**Inline planetary gearbox, 5:1, 90 mm frame**

**Who and why**
- Builders of small automated machines pair a 750 W servo motor with an axis that needs less speed and more torque.
- The gearbox bolts between motor and machine, on one line. The output turns the same way as the motor.

**Duty**
- Output torque 100 Nm rated, 200 Nm in an emergency stop without yielding. Average power is the motor's 750 W.
- Input 3,000 rpm continuous, 5,000 rpm for short periods.
- Output shaft, peak: 4,000 N sideways at mid-key, 3,000 N along the axis either way.
- Life 20,000 hours without relubrication; bearing life to be calculated at 100 Nm and 3,000 rpm, with 900 N average side load.
- Backlash at the output 5 arcmin at most.
- Noise 68 dB(A) at most, at 1 m and 3,000 rpm.

**Surroundings**
- Any mounting position; coolant splash. Gears sealed to IP65.

**Must fit**
- Machine: 80 mm pilot, 8 mm long; four M6 screws on a 100 mm circle, put in from the motor side.
- Output shaft: 22 h6 x 40, ending 50 mm from the flange face; key 6 x 6 x 32; M8 end thread.
- Motor: 80 mm pilot, 3 mm high; four M6 screws on a 100 mm circle; plain shaft, 19 x 40 or 16 x 35. One gearbox serves both shafts.
- Changing the motor interface must not open the gear room.

**Size and mass**
- Within a 90 mm square; at most 120 mm from motor face to output flange face.
- Mass 3.8 kg at most.

**Business**
- 2,000 a year.
- Factory cost 350 euro at most; dedicated tooling 40,000 euro at most.
- We are a precision gear and machining shop. We cannot grind tooth flanks or cut internal teeth economically. Outside work may be bought.

## Design

**What 100 Nm means inside a 90 mm square**

At 5:1 the input carries 20 Nm, or about 21 Nm with 5% losses, and twice that in an emergency stop. The mounting screws stand on a 100 mm circle and their heads need room behind the flange, so the ring gear has to fit between them.

For 5:1 with a fixed ring, the ring needs four times the sun's teeth. I choose 24, 36 and 96 teeth at normal module 0.7. Sun and ring add up to 120, which divides by three, so three planets stand evenly spaced. The ring's tooth roots lie on 70 mm, with 9.4 mm of steel left at the corner recesses and 5 mm where the housing's outside is turned down. Module 1.4 would give the same diameters with 12, 18 and 48 teeth, but a 12-tooth sun is undercut.

Each sun mesh carries 20 Nm / (3 x 8.53 mm) = 780 N. On an 18 mm face the root stress is 780 / (18 x 0.7 x 0.337) = 184 MPa, and 370 MPa in an emergency stop. Contact pressure is about 190 x 2.46 x √(780 / (18 x 17.1) x 2.5 / 1.5) = 960 MPa, so the teeth need a nitrided surface.

**Quiet teeth, and the thrust they cause**

Spur teeth would cause no thrust, but they take load abruptly. With a 10 degree helix the overlap is 18 x sin 10° / (π x 0.7) = 1.4, so another tooth is always entering. The price is 3 x 780 x tan 10° = 413 N along the sun. The input bearing takes it. On each planet the two thrusts cancel and leave only a tilting moment.

**Planets that survive 20,000 hours**

Each planet loads its pin with 1,560 N and turns on it at 1,600 rpm. A plain bush would see 7.5 MPa at about 1 m/s, too much for greased bronze. Fifteen 3 mm needles fill the bore instead and run directly on pin and planet. Spring-steel washers retain them and protect the carrier's cheeks.

**Holding the output shaft in little length**

Two bearings side by side at the output would have centres 13 mm apart. Counted at these centres, a 4,000 N side load would then put 4,000 x 54 / 13 = 16.6 kN on the front one. I place one bearing on each side of the gears, 47 mm apart, which cuts this to 7.5 kN. They are angular-contact bearings, back to back, with their outer rings on shoulders of the main housing. A locknut above and a circlip below draw the inner rings together.

Only 11.5 mm lies between the front bearing and the end of the pilot, too little for a nut followed by a seal. The output seal therefore runs on the nut's hardened 55 mm rim.

The input bearing sits inside the carrier's hollow tail. In the rear housing it would add about 12 mm and leave 1 mm of the length limit.

**Two motor shafts, neither with a key**

The motor shaft is plain, so friction must drive. A slit hub takes the 19 mm shaft; a removable bush adapts it to 16 mm. One M6 screw at 14 Nm pulls with 14 / (0.2 x 6 mm) = 11.7 kN. The collar's lever roughly doubles this, to 23 kN at the shaft. With friction of 0.12 the grip is 2 x 0.12 x 23 kN x 9.5 mm = 52 Nm on 19 mm and 44 Nm on 16 mm, against 42 Nm in an emergency stop.

A solid 3 mm web in the hub keeps grease from the motor. The collar has a flat that balances its slit and screw pocket at 5,000 rpm.

**Three outer pieces**

The main housing is 42CrMo4 with the ring teeth cut directly into it. An aluminium body with a steel ring would be lighter, but its joint would have to hold 160 Nm and keep the ring true to both bearings. I keep the steel, but at its full outside it would bring the gearbox to 4.2 kg, 0.4 kg over the limit. Above the tapped holes for the rear housing's screws it is therefore turned down, to 80 mm round the ring and 72 mm round the front bearing, which takes off 0.45 kg.

The ring's wall is thin for only 14 mm, between the full body and the solid front. Each planet pushes it outward with 290 N. Even a free ring of this wall would give only 0.016 x 290 x 37.5³ / (210,000 x 18 x 5³ / 12) = 0.006 mm there, and this one is held at both ends. Under the peak side load the rear bearing's 3.5 kN bends the housing with 3.5 kN x 43 mm = 150 Nm, which is under 10 MPa in the thinned walls.

The rear housing and motor plate carry the motor but none of the output loads, so they are aluminium 6061. Keeping them separate leaves the rear housing's screws within reach and lets the plate be changed with the gear room closed.

**How the pieces are made at 2,000 a year**

- **Housings and plate:** sawn blanks, with no casting tooling. The housings are turned and milled, the plate only milled. The aluminium is anodised; the steel is nickel plated except on pilot, seats and teeth.
- **Ring teeth:** shaped by an outside gear cutter, then nitrided. The cutter needs run-out, so a 71.5 mm bore lies at each end of the teeth.
- **Carrier:** the cost aim decides for a forging. From 65 mm bar, 0.9 kg would be cut away round the 40 mm shaft alone.
- **Sun and planets:** nitriding steel 31CrMoV9, turned, then hobbed on ground shank or bore. We cannot grind flanks, so a finishing hob sets them and the gears are matched in sets.
- **Planet pins:** 100Cr6, hardened and ground centreless.
- **Hub, nut, collar and bush:** turned steel. The two seal tracks are hardened and ground.
- **Small pieces:** washers are stamped from hard strip, nut-locking pads are sawn from brass rod, and the shipping cap is moulded.

Bearings, needles, seals, O-rings, shims, circlips, screws, cross pin and key are bought. The lip seals are fluororubber; the input lip sees π x 30 mm x 5,000 rpm = 7.9 m/s. Grease suits any mounting position.

**Order of assembly**

1. Load needles into the planets, slide planets and washers into the carrier windows, and press in the pins.
2. Fit the rear bearing, shim and circlip; twist the carrier into the ring from the motor side.
3. Fit the front bearing, O-ring and locknut; set the preload and lock the nut.
4. Press and pin the sun into the hub, then add bearing, shim, circlip and bush. Put an O-ring into the carrier's tail, twist this group into the planets and secure it with shim and circlip.
5. Add 30 ml of grease, the rear housing with its seal and O-ring, then the output seal.
6. Fit collar, motor plate and plug, then key and cap.

**Check against the brief**

- **Ratio and direction:** met; 1 + 96/24 = 5, same direction.
- **100 and 200 Nm:** missed by the clamp on a 16 mm shaft; the rest is to be tested. The teeth still need a rating to ISO 6336 that counts uneven load sharing and the planets' reversed bending. The shaft has margin: at the keyway's end, 200 Nm with 4,000 N gives √(73² + 3 x 104²) = 194 MPa, against a yield of about 650 MPa for quenched and tempered 42CrMo4. The output key's flanks see 200 Nm / (11 x 26 x 2.5 mm) = 280 MPa, and the clamp on a 16 mm shaft has almost no margin at 200 Nm. If it slips, the motor no longer stops the axis and a raised load can fall, so the collar needs a larger screw, and room for it, before release. An M8 screw at 30 Nm would grip with 2 x 0.12 x 37.5 kN x 8 mm = 72 Nm. With the wall that the collar now has beside its screw pocket, though, the M8 head would swing 30 mm from the axis, where the motor plate's bore ends at 28 mm and its screw pockets begin at 30 mm. A wider collar, a larger bore and new places for the plate's screws have to be worked out together; the model still has the M6 screw.
- **Peak shaft loads:** to be tested, especially the front bearing under 7.5 kN and the 4.85 mm carrier cheek that passes the shaft's bending to the cage; the bearing's static safety and the cheek's stress have to be worked out first. The program enters 110 Nm, 4,800 N and 3,600 N, which is 10 to 20% above the brief.
- **Speeds and heat:** to be tested. At 750 W, losses of 5% are about 38 W; the seals add more heat at 5,000 rpm.
- **Life:** to be tested. At 110 Nm I estimate 24,000 hours for the needles and 28,000 for an input bearing rated 11.9 kN; a 10.1 kN make gives 19,000, or about 24,000 at the brief's 100 Nm. Counted at the bearings' pressure centres, the front one should last 20,000 hours at 600 rpm under about 1,050 N at mid-key, against 900 N. Preload, the rear bearing, and the life of grease and seal lips have still to be worked out.
- **Backlash:** to be tested. Tooth and needle play give (0.012 + 0.005) / 21.3 = 2.7 arcmin. The input bearing's axial play can add an estimated 1.3, making 4.0. That leaves only 0.006 mm at the planets' axes for errors in the teeth, so what the hobbing and the outside cutter can hold must be settled before release.
- **Noise:** to be tested; the flanks are not ground, and the ring's wall is thinner at its output end.
- **IP65 and any mounting position:** to be tested. The O-rings are squeezed 23 to 24%.
- **Interfaces:** met for machine, both motor shafts and motor face: the pilot is 80 x 8 mm, the shaft 22 x 40 mm ends 50 mm from the flange, and the hub's bore reaches 41.5 mm from the motor face. The plate comes off without opening the gear room. The 55 mm locknut stands 1.5 mm beyond the pilot, so the machine must leave it room; the buyer has yet to confirm that.
- **Size:** met; 90 mm square and 107 mm between faces, against 120.
- **Mass:** not shown; about 3.76 kg against 3.8, or 3.79 kg with the grease, but without the steel inside the lip seals. A complete gearbox has to be weighed.
- **Cost and tooling:** not costed. Sawn housing blanks, the carrier forging and one hub for both shafts serve the cost; the forging dies, washer die and cap mould draw on the tooling. The bought-in ring cutting is the main exposure. Quotes have to be added up against 350 euro and 40,000 euro.

design.py (build123d, millimetres) builds the pieces and their assembly, and ends with product, the parts list, where each made piece names the folder of its shop programs. Its other words: bodies: what moves as one, the first standing still; joins: how the copies of a body hold; joints: a tree, each at 0 in the pose drawn; loose: taken away before the rest moves; flexible: thin and springy; couples: gears, screws, belts and cables; order: each copy with the way it comes from, and how far; show: about six seconds of the product at work; stands: false if it is held, hung or bolted down; mounted: what a wall, door or bench holds; planet: wheels on a carrier; part_of: the larger machine; yearly: how many are made in a year; spec: the ratings, loads, sizes and flows of such a product.

FILE: design.py
"""Inline helical planetary gearbox, 90 mm frame, 5:1. It stands on its motor face; heights count from there."""
from math import acos, cos, degrees, hypot, pi, radians, sin, tan

from build123d import *


# Outside
FRAME, CORNER_D, BODY_D, NECK_D = 90, 118, 105.5, 80
RECESS_AT, RECESS_R = 29.5, 6.5  # corner recesses for the mounting bolts
WAIST_Z, RING_WAIST_D, FRONT_WAIST_Z, FRONT_WAIST_D = 74, 80, 93, 72  # the main housing is turned down above its tapped holes, to save 0.45 kg
PLATE_TOP, NECK_TOP, SEAM, FLANGE_UNDER, FLANGE_TOP, PILOT_TOP = 22.5, 34, 57.5, 98.5, 107, 115
EDGE, LEAD_IN, NECK_EDGE = 0.5, 1, 1.5  # chamfers
EDGE_BREAK = 0.3  # left to the machining programs, round the main housing's shoulder, under the flange's corners and on the mounting holes' rims, not modelled
PRESS, SEAT_FIT, GROUND_SLIP, SLIP = 0.02, 0.01, 0.02, 0.04  # fits, on the diameter
GAP, END_PLAY = 0.5, 0.1  # between faces that pass each other, and along the axis in grooves and seats

# Output face: planetary square 90, with a DIN 6885 A key
PILOT_D = 80
MOUNT_CIRCLE, MOUNT_D = 100, 6.6
SHAFT_D, SHOULDER_D, SHOULDER_TOP, SHAFT_TOP = 22, 28, 117, 157
KEY_W, KEY_L, KEYWAY_DEPTH, KEY_Z = 6, 32, 3.5, 138
KEY_ANGLE = -120
END_THREAD, END_DEPTH = 8, 16

# Motor face: 90-series servo motor with a shaft of 16 x 35, or of 19 x 40 with the bush pulled out
MOTOR_PILOT_D, MOTOR_PILOT_DEPTH, MOTOR_CIRCLE, MOTOR_THREAD, MOTOR_THREAD_DEPTH = 80, 4, 100, 6, 14
MOTOR_RECESS_D = MOTOR_PILOT_D + 0.025  # the middle of G7
MOTOR_SHAFT_D, MOTOR_BORE_TOP = 19, 41.5
BUSH_SHAFT_D, BUSH_L, BUSH_RIM_D, BUSH_RIM_T, BUSH_SPRING = 16, 25, 22, 1, 0.06
BUSH_D, BUSH_BORE = (d + GROUND_SLIP + BUSH_SPRING for d in (MOTOR_SHAFT_D, BUSH_SHAFT_D))

# Gears: right-handed sun, left-handed planets and ring, gauged and matched in sets.
# The teeth's thinning and the needles' play add up to 2.7 arcmin at the output.
MODULE, PRESSURE_ANGLE, HELIX, THINNING = 0.7, 20, 10, 0.006
SUN_TEETH, PLANET_TEETH, RING_TEETH, PLANETS = 24, 36, 96, 3
GEAR_Z, SUN_W, PLANET_W, RING_W = 73, 19, 18, 19
FACE_MODULE = MODULE / cos(radians(HELIX))
ORBIT_R = FACE_MODULE * (SUN_TEETH + PLANET_TEETH) / 2
SUN_D, PLANET_D = (FACE_MODULE * teeth + 2 * MODULE for teeth in (SUN_TEETH, PLANET_TEETH))
RING_BORE = FACE_MODULE * RING_TEETH - 2 * MODULE
RING_UNDER, RING_TOP = GEAR_Z - RING_W / 2, GEAR_Z + RING_W / 2
RATIO = 1 + RING_TEETH / SUN_TEETH
PIN_D, PIN_L, PLANET_FLOAT = 11.5, 29, 0.3
NEEDLE_D, NEEDLE_L, NEEDLES, NEEDLE_PLAY = 3, 17.8, 15, 0.005  # DIN 5402, picked by grade
PLANET_BORE = PIN_D + PRESS + 2 * NEEDLE_D + NEEDLE_PLAY
WASHER_BORE, WASHER_D, WASHER_T = 11.7, 21, 0.5

# Bearings to ISO 15 and lip seals to DIN 3760: bore, outside, width, height of the underside.
# The carrier's pair stands back to back: the housing's shoulders lie between the outer rings,
# the tail circlip backs the rear inner ring from below, and the locknut the front one from above.
FRONT_BORE, FRONT_D, FRONT_W, FRONT_Z = 30, 55, 13, 90.5  # 7006
REAR_BORE, REAR_D, REAR_W, REAR_Z = 55, 80, 13, 43.5  # 71911
INPUT_BORE, INPUT_D, INPUT_W, INPUT_Z = 25, 47, 12, 40  # 6005
NUT_D, OUT_SEAL_D, OUT_SEAL_W, OUT_SEAL_Z = 55, 70, 8, 104.5
HUB_D, IN_SEAL_D, IN_SEAL_W, IN_SEAL_Z = 30, 42, 7, 27
NUT_RAMP, HUB_RAMP = (1.9, 3.3), (1.4, 3)  # lead-ins for the lips to DIN 3760: depth and length
FRONT_TOP, REAR_TOP, INPUT_TOP = FRONT_Z + FRONT_W, REAR_Z + REAR_W, INPUT_Z + INPUT_W
CORD, GLAND_DEPTH, GLAND_W = 1.5, 1.15, 2  # O-rings
O_RING_RAMP = 0.4, 1.1  # lead-ins of 20 degrees for the nut's O-ring, to ISO 3601-2, edges polished round: depth and length
HUB_GROOVE_D, HUB_CLIP_T, HUB_CLIP_W, HUB_CLIP_LUG = 23.9, 1.2, 3, 4.4  # DIN 471
BORE_GROOVE_D, BORE_CLIP_T, BORE_CLIP_W, BORE_CLIP_LUG = 49.5, 1.75, 4.4, 6.4  # DIN 472
TAIL_GROOVE_D, TAIL_CLIP_T, TAIL_CLIP_W, TAIL_CLIP_LUG = 52, 2, 5, 7.2  # DIN 471
SHIM_T, HUB_SHIM_D, BORE_SHIM_BORE, TAIL_SHIM_D = 0.3, 30, 40, 62  # each is picked at assembly to leave its ring no end float
HUB_CLIP_Z, BORE_CLIP_Z, TAIL_CLIP_Z = INPUT_TOP + SHIM_T, INPUT_Z - SHIM_T - BORE_CLIP_T, REAR_Z - SHIM_T - TAIL_CLIP_T
HUB_GROOVE = HUB_CLIP_Z - END_PLAY, HUB_CLIP_Z + HUB_CLIP_T
BORE_GROOVE = BORE_CLIP_Z, BORE_CLIP_Z + BORE_CLIP_T + END_PLAY
TAIL_GROOVE = TAIL_CLIP_Z, TAIL_CLIP_Z + TAIL_CLIP_T + END_PLAY

# Inside the housings
SKIRT_D, SKIRT_Z = 85, 44.5
SKIRT_FLOOR = SKIRT_Z - GLAND_DEPTH
RUNOUT_D, FRONT_SHOULDER_D, OUT_SEAL_STOP_D = 71.5, 49, 62
REAR_RELIEF_D, REAR_RELIEF_Z, TAIL_ROOM_D, REAR_FLOOR = 74, 40, 58, 34.5
SEAL_STOP_D, CLAMP_ROOM_D, CLAMP_ROOM_TOP, SPIGOT_D, SPIGOT_Z = 36, 48, 24, 56, 20
SCREW, SCREW_CLEAR, COUNTERBORE_D, SCREW_DEPTH = 5, 5.5, 9, 12  # 5 Nm, with threadlocker
BODY_CIRCLE, BODY_SCREW_ANGLE, BODY_SCREW_Z, BODY_SCREW_L = 92.5, 31, 41, 25
NECK_CIRCLE, PLATE_SCREW_Z, PLATE_SCREW_L = 69, 12.5, 20
PLUG, PLUG_L, PLUG_DEPTH = 10, 10, 12  # set screw with a locking patch
PITCH = {3: 0.5, 4: 0.7, 5: 0.8, 6: 1, 8: 1.25, 10: 1.5}
TAP_DRILL = {3: 2.5, 4: 3.3, 5: 4.2, 6: 5, 8: 6.8, 10: 8.5}
DRILL_POINT = 140

# Carrier and locknut
CAGE_D, CAGE_TOP, TAIL_SHOULDER_D, TAIL_Z = 65, 87.5, 61, 35.5
WINDOW_W, WINDOW_H, WINDOW_R, WINDOW_FLOOR = 34, PLANET_W + 2 * WASHER_T + PLANET_FLOAT, 4.5, 4.5
CLIP_ROOM_D, CLIP_ROOM_TOP, SUN_ROOM_D, SUN_ROOM_TOP = 35, 56.5, 21, 83.5
KNOCK_OUT_D, KNOCK_OUT_CIRCLE = 4, 42  # they vent the pin holes and take a punch
CAGE_UNDER, PIN_Z = REAR_TOP + GAP, CAGE_TOP - PIN_L
TAIL_BORE = INPUT_D + SEAT_FIT  # H6; the rear bearing's fit closes it by 0.005
TAIL_GLAND_Z = INPUT_Z + (INPUT_W - GLAND_W) / 2
NUT_PITCH, NUT_H, NUT_FOOT_D, RELIEF_D, RELIEF_W = 1, 13, 37, 28.4, 1.5  # M30 x 1
NUT_ON_SEAT, NUT_TRAVEL = 4.5, 1  # how far the bearing's seat reaches into the nut, and the travel left before the thread meets it
NUT_BORE, NUT_THREAD_Z = FRONT_BORE + SEAT_FIT + GROUND_SLIP, NUT_ON_SEAT + NUT_TRAVEL
NUT_HOLES_R, SPANNER_D, SPANNER_DEPTH = 20, 4, 7
LOCK, LOCK_L, LOCK_Z, LOCK_LEAN, PAD_D, PAD_L = 4, 4, 7.5, 50, 3.2, 2.2  # slanted set screws press brass pads into the carrier's thread
RELIEF_Z, NUT_TOP = FRONT_TOP + NUT_ON_SEAT, FRONT_TOP + NUT_H

# Input hub and clamp
HUB_Z, HUB_SLEEVE_D, HUB_NOSE_D, HUB_NOSE_Z, HUB_TOP = 5, 24, 19, 55.5, 59.5
HUB_SEAT_D = INPUT_BORE + 0.003  # the sun's fit swells it by 0.01, which leaves it within k6
SHANK_D, SHANK_L, SOCKET_DEPTH, SUN_NECK_D = 12, 14, 15, 15
INDEX_AT, INDEX_W = 6.5, 3.5  # a flat on the sun's neck, square to its cross hole
CROSS_PIN_D, CROSS_PIN_FREE_D, CROSS_PIN_L, CROSS_PIN_Z = 4, 4.15, 22, 49.5
SLIT_W, SLIT_TOP = 1.5, 25
COLLAR_D, COLLAR_W, CLAMP_Z = 48, 14, 12
CLAMP, CLAMP_L, CLAMP_CLEAR, CLAMP_X, CLAMP_SEAT, CLAMP_POCKET_D = 6, 20, 6.6, 16.5, 10, 10.5  # class 12.9 at 14 Nm
KEEPER, KEEPER_L, KEEPER_CLEAR, KEEPER_SEAT, KEEPER_POCKET_D = 3, 8, 3.4, 18, 6  # its tip stands in a hole of the hub and holds the slack collar
BALANCE_AT, BALANCE_ANGLE = 21.7, 185  # a flat that balances slit and pocket
COLLAR_TOP = CLAMP_Z + COLLAR_W / 2

# Shipping cap: its tapered bore closes on the shaft's end and grips it, 0.28 tight on the diameter
CAP_H, CAP_WALL, CAP_PLAY, CAP_DRAFT, CAP_FOOT_D, CAP_RIM, CAP_FLARE = 45.5, 1.5, 0.2, 0.5, 34, 1, 3.5
CAP_KEY_PLAY = 0.3

MOUNT_HOLES = PolarLocations(MOUNT_CIRCLE / 2, 4, 45).locations
MOTOR_HOLES = PolarLocations(MOTOR_CIRCLE / 2, 4, 45).locations
BODY_SCREWS = PolarLocations(BODY_CIRCLE / 2, 4, BODY_SCREW_ANGLE).locations
PLATE_SCREWS = PolarLocations(NECK_CIRCLE / 2, 4).locations
PLANET_AXES = PolarLocations(ORBIT_R, PLANETS).locations
NEEDLE_AXES = PolarLocations((PIN_D + PRESS + PLANET_BORE) / 4, NEEDLES).locations
KNOCK_OUTS = PolarLocations(KNOCK_OUT_CIRCLE / 2, PLANETS).locations
SPANNER_HOLES = PolarLocations(NUT_HOLES_R, 2, 90).locations
LOCK_AXES = [place * Location((0, 0, LOCK_Z), (0, LOCK_LEAN, 0)) for place in PolarLocations(FRONT_BORE / 2, 2).locations]


def round_step(d, z0, z1, mode=Mode.ADD):
    """A turned diameter between two heights."""
    with Locations((0, 0, (z0 + z1) / 2)):
        Cylinder(d / 2, z1 - z0, mode=mode)


def bore(d, z0, z1):
    round_step(d, z0, z1, Mode.SUBTRACT)


def break_rims(part, size, *rims):
    """Chamfers the circular edges given as (diameter, height)."""
    circles = part.edges().filter_by(GeomType.CIRCLE)
    chamfer([e for e in circles for d, z in rims if abs(2 * e.radius - d) < 0.1 and (e.arc_center - Vector(0, 0, z)).length < 0.01], size)


def ramp(d, z, way, depth, length):
    """Turns a cone on the rim of diameter d at height z; way is 1 on an upper end and -1 on a lower one."""
    r = d / 2
    with BuildSketch(Plane.XZ, mode=Mode.PRIVATE) as corner:
        Polygon((r - depth, z), (r + depth, z - 2 * way * length), (r + depth, z), align=None)
    revolve(corner.sketch, Axis.Z, mode=Mode.SUBTRACT)


def drilled_depth(thread, depth):
    return depth + 3 * PITCH[thread]


def point_length(d):
    return d / 2 / tan(radians(DRILL_POINT / 2))


def tapped_hole(thread, depth):
    """The room of a blind tapped hole, from z = 0 down."""
    core, floor = TAP_DRILL[thread], -drilled_depth(thread, depth)
    with BuildPart() as hole:
        with BuildSketch(Plane.XZ):
            Polygon((0, 0), (0, floor - point_length(core)), (core / 2, floor), (core / 2, -depth), (thread / 2, -depth), (thread / 2, 0), align=None)
        revolve(axis=Axis.Z)
    return hole.part


def from_below(places, z):
    return [Pos(0, 0, z) * place * Rot(180, 0, 0) for place in places]


def flange_outline():
    with BuildSketch() as outline:
        Rectangle(FRAME, FRAME)
        Circle(CORNER_D / 2, mode=Mode.INTERSECT)
    return outline.sketch


def body_outline():
    with BuildSketch() as outline:
        Rectangle(FRAME, FRAME)
        Circle(BODY_D / 2, mode=Mode.INTERSECT)
        with GridLocations(FRAME, FRAME, 2, 2):
            RectangleRounded(FRAME - 2 * RECESS_AT, FRAME - 2 * RECESS_AT, RECESS_R, mode=Mode.SUBTRACT)
    return outline.sketch


def lead(teeth):
    """The length in which a gear's helix makes one turn."""
    return pi * FACE_MODULE * teeth / tan(radians(HELIX))


def helical_gear(teeth, width, hand, phase=0, addendum=1, dedendum=1.25, thinning=THINNING):
    """An involute gear centred on the origin; at mid-face a tooth stands phase pitches from +x."""
    pitch_r = FACE_MODULE * teeth / 2
    base_r = pitch_r / hypot(1, tan(radians(PRESSURE_ANGLE)) / cos(radians(HELIX)))
    root_r, tip_r = pitch_r - dedendum * MODULE, pitch_r + addendum * MODULE
    twist = hand * 360 * width / lead(teeth)

    def involute(r):
        angle = acos(min(1, base_r / r))
        return tan(angle) - angle

    def flank(tooth, side):
        middle = 2 * pi * (tooth + phase) / teeth - radians(twist / 2)
        half = (pi * FACE_MODULE / 2 - thinning) / (2 * pitch_r) + involute(pitch_r)
        radii = [root_r + (tip_r - root_r) * k / 7 for k in range(8)]
        return [Vector(r, 0).rotate(Axis.Z, degrees(middle + side * (half - involute(r)))) for r in radii]

    with BuildSketch(Plane.XY.offset(-width / 2)) as section:
        with BuildLine():
            for tooth in range(teeth):
                rising, falling = flank(tooth, -1), flank(tooth, 1)
                Spline(rising)
                RadiusArc(rising[-1], falling[-1], -tip_r)
                Spline(falling)
                RadiusArc(falling[0], flank(tooth + 1, -1)[0], -root_r)
        make_face()
    return Solid.extrude_linear_with_rotation(section.sketch.face(), (0, 0, -width / 2), (0, 0, width), twist)


def make_main_housing():
    """Output flange and ring gear in one. Its skirt seats the rear bearing and centres the rear housing."""
    tooth_gaps = helical_gear(RING_TEETH, RING_W + 2 * GAP, -1, phase=0.5, addendum=1.25, dedendum=1.1, thinning=-THINNING)
    with BuildPart() as housing:
        extrude(Pos(0, 0, SEAM) * body_outline(), WAIST_Z - SEAM)
        round_step(RING_WAIST_D, WAIST_Z, FRONT_WAIST_Z)
        round_step(FRONT_WAIST_D, FRONT_WAIST_Z, FLANGE_UNDER)
        extrude(Pos(0, 0, FLANGE_UNDER) * flange_outline(), FLANGE_TOP - FLANGE_UNDER)
        round_step(PILOT_D - GROUND_SLIP, FLANGE_TOP, PILOT_TOP)
        round_step(SKIRT_D - GROUND_SLIP, SKIRT_Z, SEAM)
        bore(REAR_D, SKIRT_Z, REAR_TOP)
        bore(RUNOUT_D, REAR_TOP, RING_UNDER)
        bore(RING_BORE, RING_UNDER, RING_TOP)
        bore(RUNOUT_D, RING_TOP, CAGE_TOP + GAP)
        bore(FRONT_SHOULDER_D, CAGE_TOP + GAP, FRONT_Z)
        bore(FRONT_D, FRONT_Z, FRONT_TOP)
        bore(OUT_SEAL_STOP_D, FRONT_TOP, OUT_SEAL_Z)
        bore(OUT_SEAL_D, OUT_SEAL_Z, PILOT_TOP)
        break_rims(housing, EDGE, (PILOT_D, PILOT_TOP), (OUT_SEAL_D, PILOT_TOP), (FRONT_D, FRONT_TOP), (RING_WAIST_D, FRONT_WAIST_Z))
        break_rims(housing, LEAD_IN, (RING_BORE, RING_UNDER))
        with Locations(from_below(MOUNT_HOLES, FLANGE_UNDER)):
            Hole(MOUNT_D / 2)
        with Locations(from_below(BODY_SCREWS, SEAM)):
            add(tapped_hole(SCREW, SCREW_DEPTH), mode=Mode.SUBTRACT)
        with Locations((0, 0, GEAR_Z)):
            add(tooth_gaps, mode=Mode.SUBTRACT)
    return housing.part


def make_rear_housing():
    """It squeezes an O-ring against the end of the main housing's skirt, and holds the input seal."""
    with BuildPart() as housing:
        extrude(Pos(0, 0, NECK_TOP) * body_outline(), SEAM - NECK_TOP)
        chamfer(housing.edges().group_by(Axis.Z)[0], EDGE)
        round_step(NECK_D, PLATE_TOP, NECK_TOP)
        round_step(SPIGOT_D - SLIP, SPIGOT_Z, PLATE_TOP)
        bore(CLAMP_ROOM_D, SPIGOT_Z, CLAMP_ROOM_TOP)
        bore(SEAL_STOP_D, CLAMP_ROOM_TOP, IN_SEAL_Z)
        bore(IN_SEAL_D, IN_SEAL_Z, REAR_FLOOR)
        bore(TAIL_ROOM_D, REAR_FLOOR, REAR_RELIEF_Z)
        bore(REAR_RELIEF_D, REAR_RELIEF_Z, SKIRT_FLOOR)
        bore(SKIRT_D, SKIRT_FLOOR, SEAM)
        break_rims(housing, NECK_EDGE, (NECK_D, PLATE_TOP))
        break_rims(housing, EDGE, (SPIGOT_D, SPIGOT_Z), (IN_SEAL_D, REAR_FLOOR), (SKIRT_D, SEAM))
        with Locations(from_below(BODY_SCREWS, NECK_TOP)):
            bore(COUNTERBORE_D, NECK_TOP - BODY_SCREW_Z, 0)
            Hole(SCREW_CLEAR / 2)
        with Locations(from_below(PLATE_SCREWS, PLATE_TOP)):
            add(tapped_hole(SCREW, SCREW_DEPTH), mode=Mode.SUBTRACT)
    return housing.part


def make_motor_plate():
    with BuildPart() as plate:
        extrude(flange_outline(), PLATE_TOP)
        chamfer(plate.edges().filter_by(Plane.XY), EDGE)
        bore(MOTOR_RECESS_D, 0, MOTOR_PILOT_DEPTH)
        bore(SPIGOT_D, MOTOR_PILOT_DEPTH, PLATE_TOP)
        break_rims(plate, EDGE, (MOTOR_RECESS_D, 0), (SPIGOT_D, PLATE_TOP))
        with Locations(from_below(PLATE_SCREWS, 0)):
            CounterBoreHole(SCREW_CLEAR / 2, COUNTERBORE_D / 2, PLATE_SCREW_Z)
        with Locations(from_below(MOTOR_HOLES, 0)):
            add(tapped_hole(MOTOR_THREAD, MOTOR_THREAD_DEPTH), mode=Mode.SUBTRACT)
        with Locations(Location((CLAMP_X, FRAME / 2, CLAMP_Z), (90, 0, 0))):  # port for the clamp screw's key
            bore(TAP_DRILL[PLUG], 0, FRAME / 2)
            bore(PLUG, 0, PLUG_DEPTH)
    return plate.part


def make_carrier():
    """Hollow tail, planet cage and output shaft in one piece."""
    groove_under, groove_top = TAIL_GROOVE
    with BuildPart() as carrier:
        round_step(REAR_BORE + SEAT_FIT, TAIL_Z, groove_under)
        round_step(TAIL_GROOVE_D, groove_under, groove_top)
        round_step(REAR_BORE + SEAT_FIT, groove_top, REAR_TOP)
        round_step(TAIL_SHOULDER_D, REAR_TOP, CAGE_UNDER)
        round_step(CAGE_D, CAGE_UNDER, CAGE_TOP)
        round_step(FRONT_BORE + SEAT_FIT, CAGE_TOP, RELIEF_Z)
        ramp(FRONT_BORE + SEAT_FIT, RELIEF_Z, 1, *O_RING_RAMP)
        round_step(RELIEF_D, RELIEF_Z, RELIEF_Z + RELIEF_W)
        round_step(FRONT_BORE, RELIEF_Z + RELIEF_W, NUT_TOP)
        round_step(SHOULDER_D, NUT_TOP, SHOULDER_TOP)
        round_step(SHAFT_D, SHOULDER_TOP, SHAFT_TOP)
        bore(TAIL_BORE, TAIL_Z, INPUT_TOP)
        bore(BORE_GROOVE_D, *BORE_GROOVE)
        bore(INPUT_D + 2 * GLAND_DEPTH, TAIL_GLAND_Z, TAIL_GLAND_Z + GLAND_W)
        bore(CLIP_ROOM_D, INPUT_TOP, CLIP_ROOM_TOP)
        bore(SUN_ROOM_D, CLIP_ROOM_TOP, SUN_ROOM_TOP)
        break_rims(carrier, EDGE, (REAR_BORE, TAIL_Z), (TAIL_BORE, TAIL_Z), (CAGE_D, CAGE_UNDER), (CAGE_D, CAGE_TOP), (FRONT_BORE, NUT_TOP))
        break_rims(carrier, LEAD_IN, (SHAFT_D, SHAFT_TOP))
        with BuildSketch(*[Rot(0, 0, 360 * k / PLANETS) * Plane.YZ.offset(WINDOW_FLOOR).location for k in range(PLANETS)]):
            with Locations((0, GEAR_Z)):
                RectangleRounded(WINDOW_W, WINDOW_H, WINDOW_R)
        extrude(amount=CAGE_D / 2, mode=Mode.SUBTRACT)
        with Locations(PLANET_AXES):
            bore(PIN_D, PIN_Z, CAGE_TOP)
        with Locations(KNOCK_OUTS):
            bore(KNOCK_OUT_D, INPUT_TOP, PIN_Z)
        with BuildSketch(Plane.YZ.offset(SHAFT_D / 2)):
            with Locations((0, KEY_Z)):
                SlotOverall(KEY_L, KEY_W - PRESS, rotation=90)  # DIN 6885, width P9
        extrude(amount=-KEYWAY_DEPTH, mode=Mode.SUBTRACT)
        with Locations((0, 0, SHAFT_TOP)):
            add(tapped_hole(END_THREAD, END_DEPTH), mode=Mode.SUBTRACT)
    return carrier.part


def make_sun():
    teeth = helical_gear(SUN_TEETH, SUN_W, 1)
    with BuildPart() as sun:
        round_step(SHANK_D + PRESS, HUB_TOP - SHANK_L, HUB_TOP)
        round_step(SUN_NECK_D, HUB_TOP, GEAR_Z)
        break_rims(sun, EDGE, (SHANK_D, HUB_TOP - SHANK_L))
        with Locations(Location((0, 0, CROSS_PIN_Z), (0, 90, 0))):
            Hole(CROSS_PIN_D / 2)
        with Locations((INDEX_AT, 0, HUB_TOP)):
            Box(SUN_NECK_D, SUN_NECK_D, INDEX_W, align=(Align.MIN, Align.CENTER, Align.MIN), mode=Mode.SUBTRACT)
        with Locations((0, 0, GEAR_Z)):
            add(teeth)
        ramp(SUN_D, GEAR_Z + SUN_W / 2, 1, LEAD_IN, LEAD_IN)
    return sun.part


def make_planet():
    teeth = helical_gear(PLANET_TEETH, PLANET_W, -1, phase=0.5)
    with BuildPart() as planet:
        add(teeth)
        Hole(PLANET_BORE / 2)
        for way in (-1, 1):
            ramp(PLANET_D, way * PLANET_W / 2, way, EDGE, EDGE)
    return planet.part


def make_pin(d, length, edge):
    with BuildPart() as pin:
        Cylinder(d / 2, length)
        chamfer(pin.edges().filter_by(GeomType.CIRCLE), edge)
    return pin.part


def make_planet_pin():
    return make_pin(PIN_D + PRESS, PIN_L, LEAD_IN)


def make_washer(d, outside, thickness):
    with BuildPart() as washer:
        Cylinder(outside / 2, thickness)
        Hole(d / 2)
    return washer.part


def make_thrust_washer():
    return make_washer(WASHER_BORE, WASHER_D, WASHER_T)


def make_locknut():
    """Preloads the carrier bearings. Its plain bore centres it on the bearing's seat, and the output seal runs on its hardened rim."""
    gland_r, (flare, flare_l) = FRONT_BORE / 2 + GLAND_DEPTH, O_RING_RAMP
    with BuildPart() as nut:
        round_step(NUT_FOOT_D, 0, GAP)
        round_step(NUT_D, GAP, NUT_H)
        ramp(NUT_D, NUT_H, 1, *NUT_RAMP)
        bore(2 * gland_r, 0, GLAND_W)
        Cone(gland_r + flare, gland_r, flare_l, align=(Align.CENTER, Align.CENTER, Align.MIN), mode=Mode.SUBTRACT)
        bore(NUT_BORE, GLAND_W, NUT_THREAD_Z)
        bore(FRONT_BORE, NUT_THREAD_Z, NUT_H)
        with Locations(SPANNER_HOLES):
            bore(SPANNER_D, NUT_H - SPANNER_DEPTH, NUT_H)
        with Locations(LOCK_AXES):
            Hole(LOCK / 2)
    return nut.part


def make_lock_pad():
    """Its mitred end lies along the carrier's thread."""
    with BuildPart() as pad:
        round_step(PAD_D, -PAD_D, PAD_L)
        split(bisect_by=Plane.XY.rotated((0, 90 - LOCK_LEAN, 0)))
    return pad.part


def make_input_hub():
    """Four fingers grip the motor shaft; a solid web keeps the grease from it."""
    groove_under, groove_top = HUB_GROOVE
    with BuildPart() as hub:
        round_step(HUB_SLEEVE_D - SLIP, HUB_Z, COLLAR_TOP)
        round_step(HUB_D, COLLAR_TOP, INPUT_Z)
        round_step(HUB_SEAT_D, INPUT_Z, groove_under)
        round_step(HUB_GROOVE_D, groove_under, groove_top)
        round_step(HUB_SEAT_D, groove_top, HUB_NOSE_Z)
        round_step(HUB_NOSE_D, HUB_NOSE_Z, HUB_TOP)
        ramp(HUB_D, COLLAR_TOP, -1, *HUB_RAMP)
        bore(MOTOR_SHAFT_D + GROUND_SLIP, HUB_Z, MOTOR_BORE_TOP)
        bore(SHANK_D, HUB_TOP - SOCKET_DEPTH, HUB_TOP)
        break_rims(hub, EDGE, (HUB_SLEEVE_D, HUB_Z), (MOTOR_SHAFT_D, HUB_Z), (INPUT_BORE, HUB_NOSE_Z), (SHANK_D, HUB_TOP))
        with Locations(Location((0, 0, CROSS_PIN_Z), (0, 90, 0))):
            Hole(CROSS_PIN_D / 2)
        with Locations(Location((0, 0, CLAMP_Z), (0, -90, 0))):
            bore(KEEPER_CLEAR, 0, HUB_SLEEVE_D)
        with BuildSketch():
            Rectangle(COLLAR_D, SLIT_W)
            Rectangle(SLIT_W, COLLAR_D)
        extrude(amount=SLIT_TOP, mode=Mode.SUBTRACT)
    return hub.part


def make_reducing_bush():
    """Slit right through, so that it springs lightly against the hub's bore; it is pulled out by its rim."""
    with BuildPart() as bush:
        round_step(BUSH_RIM_D, -BUSH_RIM_T, 0)
        round_step(BUSH_D, 0, BUSH_L)
        bore(BUSH_BORE, -BUSH_RIM_T, BUSH_L)
        break_rims(bush, EDGE, (BUSH_D, BUSH_L), (BUSH_BORE, -BUSH_RIM_T))
        Box(BUSH_RIM_D, SLIT_W, 2 * BUSH_L, align=(Align.MIN, Align.CENTER, Align.CENTER), mode=Mode.SUBTRACT)
    return bush.part


def make_clamp_collar():
    with BuildPart() as collar:
        Cylinder(COLLAR_D / 2, COLLAR_W)
        Hole(HUB_SLEEVE_D / 2)
        chamfer(collar.edges().filter_by(GeomType.CIRCLE), EDGE)
        Box(COLLAR_D, SLIT_W, COLLAR_W, align=(Align.MIN, Align.CENTER, Align.CENTER), mode=Mode.SUBTRACT)
        with PolarLocations(BALANCE_AT, 1, BALANCE_ANGLE):
            Box(COLLAR_D, COLLAR_D, COLLAR_W, align=(Align.MIN, Align.CENTER, Align.CENTER), mode=Mode.SUBTRACT)
        with Locations(Location((CLAMP_X, 0, 0), (-90, 0, 0))):
            bore(CLAMP_POCKET_D, CLAMP_SEAT, COLLAR_D / 2)
            bore(CLAMP_CLEAR, 0, CLAMP_SEAT)
            bore(CLAMP, -COLLAR_D / 2, 0)
        with Locations(Rot(0, -90, 0)):
            bore(KEEPER_POCKET_D, KEEPER_SEAT, COLLAR_D / 2)
            bore(KEEPER, 0, KEEPER_SEAT)
    return collar.part


def cap_outline(offset):
    """The section of shaft and key, grown by offset."""
    round_key = offset + CAP_KEY_PLAY
    with BuildSketch() as outline:
        Circle(SHAFT_D / 2 + offset)
        Rectangle(SHAFT_D / 2 - KEYWAY_DEPTH + KEY_W + round_key, KEY_W + 2 * round_key, align=(Align.MIN, Align.CENTER))
        fillet(outline.vertices().group_by(Axis.X)[-1], max(EDGE, offset / 2))
    return outline.sketch


def make_shaft_cap():
    with BuildPart() as cap:
        extrude(cap_outline(CAP_PLAY + CAP_WALL), CAP_H, taper=CAP_DRAFT)
        fillet(cap.edges().group_by(Axis.Z)[-1], EDGE)
        with BuildSketch(Plane.XZ):
            Polygon((0, 0), (CAP_FOOT_D / 2, 0), (CAP_FOOT_D / 2, CAP_RIM), (SHAFT_D / 2 + CAP_WALL, CAP_FLARE), (0, CAP_FLARE), align=None)
        revolve(axis=Axis.Z)
        extrude(cap_outline(CAP_PLAY), CAP_H - CAP_WALL, taper=CAP_DRAFT, mode=Mode.SUBTRACT)
    return cap.part


def make_bearing(d, outside, width):
    # The outer ring takes in the room of balls and cage
    race_d = d + 0.32 * (outside - d)
    with BuildPart() as inner:
        round_step(race_d, 0, width)
        bore(d, 0, width)
        break_rims(inner, EDGE, (d, 0), (d, width))
    with BuildPart() as outer:
        round_step(outside, 0, width)
        bore(race_d + 0.1, 0, width)
        break_rims(outer, EDGE, (outside, 0), (outside, width))
    return inner.part, outer.part


def make_lip_seal(d, outside, width):
    """A case with an oil lip and a dust lip; its open side, toward the grease, is at z = 0."""
    lip, rim, wall = d / 2 - 0.2, outside / 2, 1.5  # rim as pressed in, without steel insert and garter spring
    with BuildPart() as seal:
        with BuildSketch(Plane.XZ):
            Polygon((rim, 0), (rim, width), (lip, width), (lip + 1, width - wall), (lip + 1, width / 2), (lip, 2), (lip + 1, 1),
                    (lip + 2.5, 1), (lip + 2.5, width - wall), (rim - wall, width - wall), (rim - wall, 0), align=None)
        revolve(axis=Axis.Z)
    return seal.part


def make_o_ring(d):
    with BuildPart() as ring:
        Torus((d + CORD) / 2, CORD / 2)
    return ring.part


def make_circlip(groove_d, thickness, width, lug, side):
    """Side is 1 on a shaft and -1 in a bore."""
    inside, outside = sorted((groove_d, groove_d + 2 * side * width))
    gap = lug if side > 0 else 2 * lug
    lug_r = groove_d / 2 + side * 0.55 * lug
    lug_angle = degrees((gap + lug) / 2 / lug_r)
    with BuildPart() as clip:
        with BuildSketch():
            Circle(outside / 2)
            Circle(inside / 2, mode=Mode.SUBTRACT)
            Rectangle(outside, gap, align=(Align.MIN, Align.CENTER), mode=Mode.SUBTRACT)
            with PolarLocations(lug_r, 2, -lug_angle, 4 * lug_angle):
                Circle(0.45 * lug)
                Circle(lug / 4, mode=Mode.SUBTRACT)
        extrude(amount=thickness)
    return clip.part


def hex_socket(across, top, depth):
    with BuildSketch(Plane.XY.offset(top)) as socket:
        RegularPolygon(across / 2, 6, major_radius=False)
    extrude(socket.sketch, -depth, mode=Mode.SUBTRACT)


def make_cap_screw(d, length):
    head_d, key = {3: (5.5, 2.5), 5: (8.5, 4), 6: (10, 5)}[d]
    with BuildPart() as screw:
        round_step(d, -length, 0)
        round_step(head_d, 0, d)
        break_rims(screw, EDGE, (d, -length), (head_d, d))
        hex_socket(key, d, 0.55 * d)
    return screw.part


def make_set_screw(d, length):
    with BuildPart() as screw:
        round_step(d, -length, 0)
        break_rims(screw, EDGE, (d, -length))
        hex_socket(d / 2, 0, 0.4 * d)
    return screw.part


def make_key():
    with BuildPart() as key:
        with BuildSketch(Plane.YZ):
            SlotOverall(KEY_L, KEY_W, rotation=90)
        extrude(amount=KEY_W)
    return key.part


if __name__ == "__main__":
    pose = Rot(0, 0, KEY_ANGLE)
    planet, planet_pin, washer = make_planet(), make_planet_pin(), make_thrust_washer()
    needle = make_pin(NEEDLE_D, NEEDLE_L, 0.2)
    lock_pad, lock_screw = make_lock_pad(), make_set_screw(LOCK, LOCK_L)
    body_screw, plate_screw = make_cap_screw(SCREW, BODY_SCREW_L), make_cap_screw(SCREW, PLATE_SCREW_L)
    front_inner, front_outer = make_bearing(FRONT_BORE, FRONT_D, FRONT_W)
    rear_inner, rear_outer = make_bearing(REAR_BORE, REAR_D, REAR_W)
    input_inner, input_outer = make_bearing(INPUT_BORE, INPUT_D, INPUT_W)
    assembly = Compound(children=[
        Location() * make_main_housing(),  # Main housing-1
        Location() * make_rear_housing(),  # Rear housing-1
        Location() * make_motor_plate(),  # Motor plate-1
        pose * make_carrier(),  # Carrier-1
        Location() * make_sun(),  # Sun-1
        *[Pos(0, 0, GEAR_Z) * axis * planet for axis in PLANET_AXES],  # Planet
        *[Pos(0, 0, PIN_Z + PIN_L / 2) * axis * planet_pin for axis in PLANET_AXES],  # Planet pin
        *[Pos(0, 0, GEAR_Z + side * (WINDOW_H - WASHER_T) / 2) * axis * washer for axis in PLANET_AXES for side in (-1, 1)],  # Thrust washer
        *[Pos(0, 0, GEAR_Z) * axis * place * needle for axis in PLANET_AXES for place in NEEDLE_AXES],  # Needle roller
        Pos(0, 0, FRONT_TOP) * make_locknut(),  # Locknut-1
        *[Pos(0, 0, FRONT_TOP) * axis * lock_pad for axis in LOCK_AXES],  # Lock pad
        *[Pos(0, 0, FRONT_TOP) * axis * Pos(0, 0, PAD_L + LOCK_L) * lock_screw for axis in LOCK_AXES],  # Lock screw
        Location() * make_input_hub(),  # Input hub-1
        Location((0, 0, CROSS_PIN_Z), (0, 90, 0)) * make_pin(CROSS_PIN_FREE_D, CROSS_PIN_L, EDGE),  # Cross pin-1
        Pos(0, 0, CLAMP_Z) * make_clamp_collar(),  # Clamp collar-1
        Location((CLAMP_X, CLAMP_SEAT, CLAMP_Z), (-90, 0, 0)) * make_cap_screw(CLAMP, CLAMP_L),  # Clamp screw-1
        Location((-KEEPER_SEAT, 0, CLAMP_Z), (0, -90, 0)) * make_cap_screw(KEEPER, KEEPER_L),  # Keeper screw-1
        Pos(0, 0, HUB_Z) * make_reducing_bush(),  # Reducing bush-1
        Pos(0, 0, FRONT_Z) * front_inner,  # Front bearing inner-1
        Pos(0, 0, FRONT_Z) * front_outer,  # Front bearing outer-1
        Pos(0, 0, REAR_Z) * rear_inner,  # Rear bearing inner-1
        Pos(0, 0, REAR_Z) * rear_outer,  # Rear bearing outer-1
        Pos(0, 0, REAR_Z - SHIM_T / 2) * make_washer(REAR_BORE + SLIP, TAIL_SHIM_D, SHIM_T),  # Tail shim-1
        Pos(0, 0, TAIL_CLIP_Z) * make_circlip(TAIL_GROOVE_D, TAIL_CLIP_T, TAIL_CLIP_W, TAIL_CLIP_LUG, 1),  # Tail circlip-1
        Pos(0, 0, INPUT_Z) * input_inner,  # Input bearing inner-1
        Pos(0, 0, INPUT_Z) * input_outer,  # Input bearing outer-1
        Pos(0, 0, INPUT_TOP + SHIM_T / 2) * make_washer(INPUT_BORE + SLIP, HUB_SHIM_D, SHIM_T),  # Hub shim-1
        Pos(0, 0, INPUT_Z - SHIM_T / 2) * make_washer(BORE_SHIM_BORE, INPUT_D - SLIP, SHIM_T),  # Bore shim-1
        Pos(0, 0, HUB_CLIP_Z) * make_circlip(HUB_GROOVE_D, HUB_CLIP_T, HUB_CLIP_W, HUB_CLIP_LUG, 1),  # Hub circlip-1
        Pos(0, 0, BORE_CLIP_Z) * make_circlip(BORE_GROOVE_D, BORE_CLIP_T, BORE_CLIP_W, BORE_CLIP_LUG, -1),  # Bore circlip-1
        Pos(0, 0, OUT_SEAL_Z) * make_lip_seal(NUT_D, OUT_SEAL_D, OUT_SEAL_W),  # Output seal-1
        Location((0, 0, IN_SEAL_Z + IN_SEAL_W), (180, 0, 0)) * make_lip_seal(HUB_D, IN_SEAL_D, IN_SEAL_W),  # Input seal-1
        Pos(0, 0, SKIRT_Z - GLAND_DEPTH / 2) * make_o_ring(REAR_D),  # Housing O-ring-1
        Pos(0, 0, FRONT_TOP + GLAND_W / 2) * make_o_ring(FRONT_BORE),  # Nut O-ring-1
        Pos(0, 0, TAIL_GLAND_Z + GLAND_W / 2) * make_o_ring(INPUT_D),  # Tail O-ring-1
        *[place * body_screw for place in from_below(BODY_SCREWS, BODY_SCREW_Z)],  # Housing screw
        *[place * plate_screw for place in from_below(PLATE_SCREWS, PLATE_SCREW_Z)],  # Plate screw
        Location((CLAMP_X, FRAME / 2, CLAMP_Z), (-90, 0, 0)) * make_set_screw(PLUG, PLUG_L),  # Access plug-1
        pose * Pos(SHAFT_D / 2 - KEYWAY_DEPTH, 0, KEY_Z) * make_key(),  # Key-1
        pose * Pos(0, 0, SHOULDER_TOP) * make_shaft_cap(),  # Shaft cap-1
    ])


def copies(name, count, group=1):
    """The names of the group-th set of count copies."""
    return [f"{name}-{(group - 1) * count + k + 1}" for k in range(count)]


def bearing(name, bought, inner_grams, outer_grams):
    return {f"{name} {ring}": {"bought": bought, "material": "bearing steel 100Cr6", "grams": grams}
            for ring, grams in (("inner", inner_grams), ("outer", outer_grams))}


def put(names, way, travel, **more):
    return {"put": names, "from": way, "travel": travel, **more}


UP, DOWN, BACK = [0, 0, 1], [0, 0, -1], [0, 1, 0]
PLANET_AT = {n + 1: axis.position for n, axis in enumerate(PLANET_AXES)}
RATED_NM = 110

product = {
    "name": "Helical planetary gearbox, 90 mm frame, 5:1",
    "yearly": 2000,
    "pieces": {
        "Main housing": {"folder": "main_housing", "material": "alloy steel 42CrMo4", "finish": "#8f8d7a matt nickel"},  # pilot, seats and teeth are masked and stay bright
        "Rear housing": {"folder": "rear_housing", "material": "aluminium 6061-T6", "finish": "black anodised"},
        "Motor plate": {"folder": "motor_plate", "material": "aluminium 6061-T6", "finish": "black anodised"},
        "Carrier": {"folder": "carrier", "material": "alloy steel 42CrMo4", "finish": "steel",
                    "threads": [{"male": True, "d": FRONT_BORE, "pitch": NUT_PITCH, "from": [0, 0, RELIEF_Z + RELIEF_W], "to": [0, 0, NUT_TOP]}]},
        "Sun": {"folder": "sun", "material": "nitriding steel 31CrMoV9", "finish": "steel"},
        "Planet": {"folder": "planet", "material": "nitriding steel 31CrMoV9", "finish": "steel"},
        "Planet pin": {"folder": "planet_pin", "material": "bearing steel 100Cr6", "finish": "steel"},
        "Thrust washer": {"folder": "thrust_washer", "material": "spring steel", "finish": "steel"},
        "Locknut": {"folder": "locknut", "material": "alloy steel 42CrMo4", "finish": "steel",
                    "threads": [{"male": False, "d": FRONT_BORE, "pitch": NUT_PITCH, "from": [0, 0, NUT_THREAD_Z], "to": [0, 0, NUT_H]}]},
        "Lock pad": {"folder": "lock_pad", "material": "brass C360", "finish": "brass"},
        "Input hub": {"folder": "input_hub", "material": "alloy steel 42CrMo4", "finish": "steel"},
        "Reducing bush": {"folder": "reducing_bush", "material": "steel C45", "finish": "steel"},
        "Clamp collar": {"folder": "clamp_collar", "material": "alloy steel 42CrMo4", "finish": "blackened steel"},
        "Shaft cap": {"folder": "shaft_cap", "material": "LDPE", "finish": "frosted clear", "flexible": True},
        "Needle roller": {"bought": "needle roller DIN 5402 3 x 17.8", "material": "bearing steel 100Cr6"},
        **bearing("Front bearing", "angular-contact ball bearing 7006 AC, 30 x 55 x 13", 40, 75),
        **bearing("Rear bearing", "angular-contact ball bearing 71911 AC, 55 x 80 x 13", 70, 115),
        **bearing("Input bearing", "deep-groove ball bearing 6005 C3, 25 x 47 x 12", 28, 52),
        "Hub shim": {"bought": "shim washer 25 x 30 x 0.3", "material": "spring steel"},
        "Bore shim": {"bought": "shim washer 40 x 47 x 0.3", "material": "spring steel"},
        "Tail shim": {"bought": "shim washer 55 x 62 x 0.3", "material": "spring steel"},
        "Tail circlip": {"bought": "circlip DIN 471 55 x 2", "material": "spring steel", "finish": "blackened steel", "flexible": True},
        "Hub circlip": {"bought": "circlip DIN 471 25 x 1.2", "material": "spring steel", "finish": "blackened steel", "flexible": True},
        "Bore circlip": {"bought": "circlip DIN 472 47 x 1.75", "material": "spring steel", "finish": "blackened steel", "flexible": True},
        "Output seal": {"bought": "shaft seal DIN 3760 AS 55 x 70 x 8", "material": "rubber FKM", "finish": "black rubber"},
        "Input seal": {"bought": "shaft seal DIN 3760 AS 30 x 42 x 7", "material": "rubber FKM", "finish": "black rubber"},
        "Housing O-ring": {"bought": f"ORING {REAR_D}x{CORD}", "material": "rubber NBR"},
        "Nut O-ring": {"bought": f"ORING {FRONT_BORE}x{CORD}", "material": "rubber NBR"},
        "Tail O-ring": {"bought": f"ORING {INPUT_D}x{CORD}", "material": "rubber NBR"},
        "Housing screw": {"bought": f"ISO4762 M{SCREW}x{BODY_SCREW_L}"},
        "Plate screw": {"bought": f"ISO4762 M{SCREW}x{PLATE_SCREW_L}"},
        "Clamp screw": {"bought": f"ISO4762 M{CLAMP}x{CLAMP_L}"},
        "Keeper screw": {"bought": f"ISO4762 M{KEEPER}x{KEEPER_L}"},
        "Lock screw": {"bought": f"ISO4026 M{LOCK}x{LOCK_L}"},
        "Access plug": {"bought": f"ISO4026 M{PLUG}x{PLUG_L}", "finish": "blackened steel"},
        "Cross pin": {"bought": "heavy coiled pin ISO 8748 4 x 22", "material": "spring steel"},  # drawn solid, at its free size
        "Key": {"bought": "parallel key DIN 6885 A 6 x 6 x 32", "material": "steel C45"},
    },
    "bodies": {
        "frame": ["Main housing-1"],
        "carrier": ["Carrier-1", "Locknut-1", *copies("Lock pad", 2), *copies("Lock screw", 2), "Nut O-ring-1", "Tail O-ring-1", "Key-1",
                    "Bore shim-1", "Bore circlip-1", "Tail shim-1", "Tail circlip-1", "Front bearing inner-1", "Rear bearing inner-1", "Input bearing outer-1",
                    *copies("Planet pin", PLANETS), *copies("Thrust washer", 2 * PLANETS)],  # the washers float on their pins
        "input": ["Input hub-1", "Sun-1", "Cross pin-1", "Clamp collar-1", "Clamp screw-1", "Keeper screw-1", "Reducing bush-1",
                  "Input bearing inner-1", "Hub shim-1", "Hub circlip-1"],
        **{f"planet {n}": [f"Planet-{n}", *copies("Needle roller", NEEDLES, n)] for n in PLANET_AT},  # the needles roll round more slowly than their planet
        "cap": ["Shaft cap-1"],
    },
    "joins": [
        *[[pin, "Carrier-1", "press"] for pin in copies("Planet pin", PLANETS)],
        ["Sun-1", "Input hub-1", "press"], ["Cross pin-1", "Input hub-1", "press"], ["Cross pin-1", "Sun-1", "press"],
        ["Clamp collar-1", "Input hub-1", "clamp"],  # snug as shipped; fully tightened only on a motor shaft
        ["Reducing bush-1", "Input hub-1", "press"],  # by hand
        ["Front bearing inner-1", "Carrier-1", "press"], ["Rear bearing inner-1", "Carrier-1", "press"],
        ["Input bearing inner-1", "Input hub-1", "press"], ["Key-1", "Carrier-1", "press"],
        ["Output seal-1", "Main housing-1", "press"], ["Input seal-1", "Rear housing-1", "press"],
    ],
    "joints": [
        # The input bearing sits in the carrier's tail; the angle is counted from the frame
        {"name": "input", "type": "hinge", "on": "frame", "moves": "input", "at": [0, 0, INPUT_Z + INPUT_W / 2], "axis": UP},
        {"name": "output", "type": "hinge", "on": "frame", "moves": "carrier", "at": [0, 0, GEAR_Z], "axis": UP},
        *[{"name": f"planet {n}", "type": "hinge", "on": "carrier", "moves": f"planet {n}", "at": [at.X, at.Y, GEAR_Z], "axis": UP}
          for n, at in PLANET_AT.items()],
        # The cap sticks on the shaft and is pulled right off before use.
        {"name": "cap", "type": "slide", "on": "carrier", "moves": "cap", "at": [0, 0, SHOULDER_TOP], "axis": UP, "range": [0, CAP_H], "loose": True},
    ],
    "couples": [
        {"follows": "output", "drive": "input", "ratio": 1 / RATIO, "between": ["Planet-1", "Sun-1"], "planet": True},
        *[{"follows": f"planet {n}", "drive": "input", "ratio": -RING_TEETH / PLANET_TEETH / RATIO, "between": [f"Planet-{n}", "Sun-1"], "planet": True}
          for n in PLANET_AT],
    ],
    "order": [
        {"put": ["Carrier-1"]},
        # Grease holds needles and washers until the pin goes in.
        *[step for n, at in PLANET_AT.items() for step in (
            {"group": f"planet {n}", "steps": [
                {"put": [f"Thrust washer-{2 * n - 1}"]},
                put([f"Planet-{n}"], UP, 20),
                *[put([needle], UP, 20) for needle in copies("Needle roller", NEEDLES, n)],
                put([f"Thrust washer-{2 * n}"], UP, 10)]},
            put([f"@planet {n}"], list(at.normalized()), 40),
            put([f"Planet pin-{n}"], UP, 100))],
        put(["Rear bearing inner-1", "Rear bearing outer-1"], DOWN, 30),
        put(["Tail shim-1"], DOWN, 20),
        put(["Tail circlip-1"], DOWN, 20),
        put(["Main housing-1"], UP, 110, lead=-lead(RING_TEETH), at=[0, 0, GEAR_Z]),
        put(["Front bearing inner-1", "Front bearing outer-1"], UP, 70),
        put(["Nut O-ring-1"], UP, 60),  # greased, over a thin sleeve that covers the thread
        put(["Locknut-1"], UP, 60),  # screwed down until the bearings are preloaded
        *[put([f"{name}-{n + 1}"], list(axis.z_axis.direction), 20) for n, axis in enumerate(LOCK_AXES) for name in ("Lock pad", "Lock screw")],
        put(["Tail O-ring-1"], DOWN, 20),
        {"group": "input", "steps": [
            {"put": ["Input hub-1"]},
            put(["Sun-1"], UP, 20),  # the press's fixture keys the hub by its cross hole and the sun by its flat
            put(["Cross pin-1"], [1, 0, 0], 30),
            put(["Input bearing inner-1", "Input bearing outer-1"], UP, 45),  # packed with grease
            put(["Hub shim-1"], UP, 35),
            put(["Hub circlip-1"], UP, 35),
            put(["Reducing bush-1"], DOWN, 30)]},  # slits in line; a tube over the sun backs the hub's shoulder
        put(["@input"], DOWN, 50, lead=lead(SUN_TEETH), at=[0, 0, GEAR_Z]),
        put(["Bore shim-1"], DOWN, 50),
        put(["Bore circlip-1"], DOWN, 50),
        put(["Housing O-ring-1"], DOWN, 60),
        {"group": "rear", "steps": [{"put": ["Rear housing-1"]}, put(["Input seal-1"], UP, 30)]},
        put(["@rear"], DOWN, 60),  # after 30 ml of grease, with a sleeve over the hub's slits; neither is drawn
        put(copies("Housing screw", 4), DOWN, 50),
        put(["Output seal-1"], UP, 60),
        {"group": "clamp", "steps": [{"put": ["Clamp collar-1"]}, put(["Clamp screw-1"], BACK, 30)]},
        put(["@clamp"], DOWN, 20),
        put(["Keeper screw-1"], [-1, 0, 0], 20),
        put(["Motor plate-1"], DOWN, 30),
        put(copies("Plate screw", 4), DOWN, 40),
        put(["Access plug-1"], BACK, 15),
        put(["Key-1"], [cos(radians(KEY_ANGLE)), sin(radians(KEY_ANGLE)), 0], 15),
        put(["Shaft cap-1"], UP, 50),
    ],
    "show": [{"move": {"cap": CAP_H}, "seconds": 1}, {"move": {"input": 360 * RATIO}, "seconds": 5, "steady": True}],
    "spec": {
        "size": [FRAME, FRAME, SHOULDER_TOP + CAP_H], "grams": 3760,
        "ip": 65,  # for the gear room; the clamp's room is open until a motor closes it
        "mates": [["Main housing-1", "planetary square 90", [0, 0, FLANGE_TOP], DOWN], ["Carrier-1", "keyed shaft 22"], ["Carrier-1", "M8"],
                  ["Motor plate-1", "PCD 100"], ["Motor plate-1", "M6"]],
        "work": [{"drive": "input", "by": "motor", "out": "output", "travel": 360 / RATIO, "newtons": 1000 * RATED_NM, "rated": 1000 * RATED_NM / RATIO / 0.95}],
        "loads": [{"joint": "output", "newton_metres": RATED_NM},
                  {"on": "Carrier-1", "newtons": 4800, "way": [1, 0, 0], "at": [0, 0, KEY_Z]},
                  *[{"on": "Carrier-1", "newtons": 3600, "way": way, "at": [0, 0, SHAFT_TOP]} for way in (DOWN, UP)]],
    },
    "stands": False, "mounted": ["Main housing-1"], "part_of": "servo axis of a machine",
}
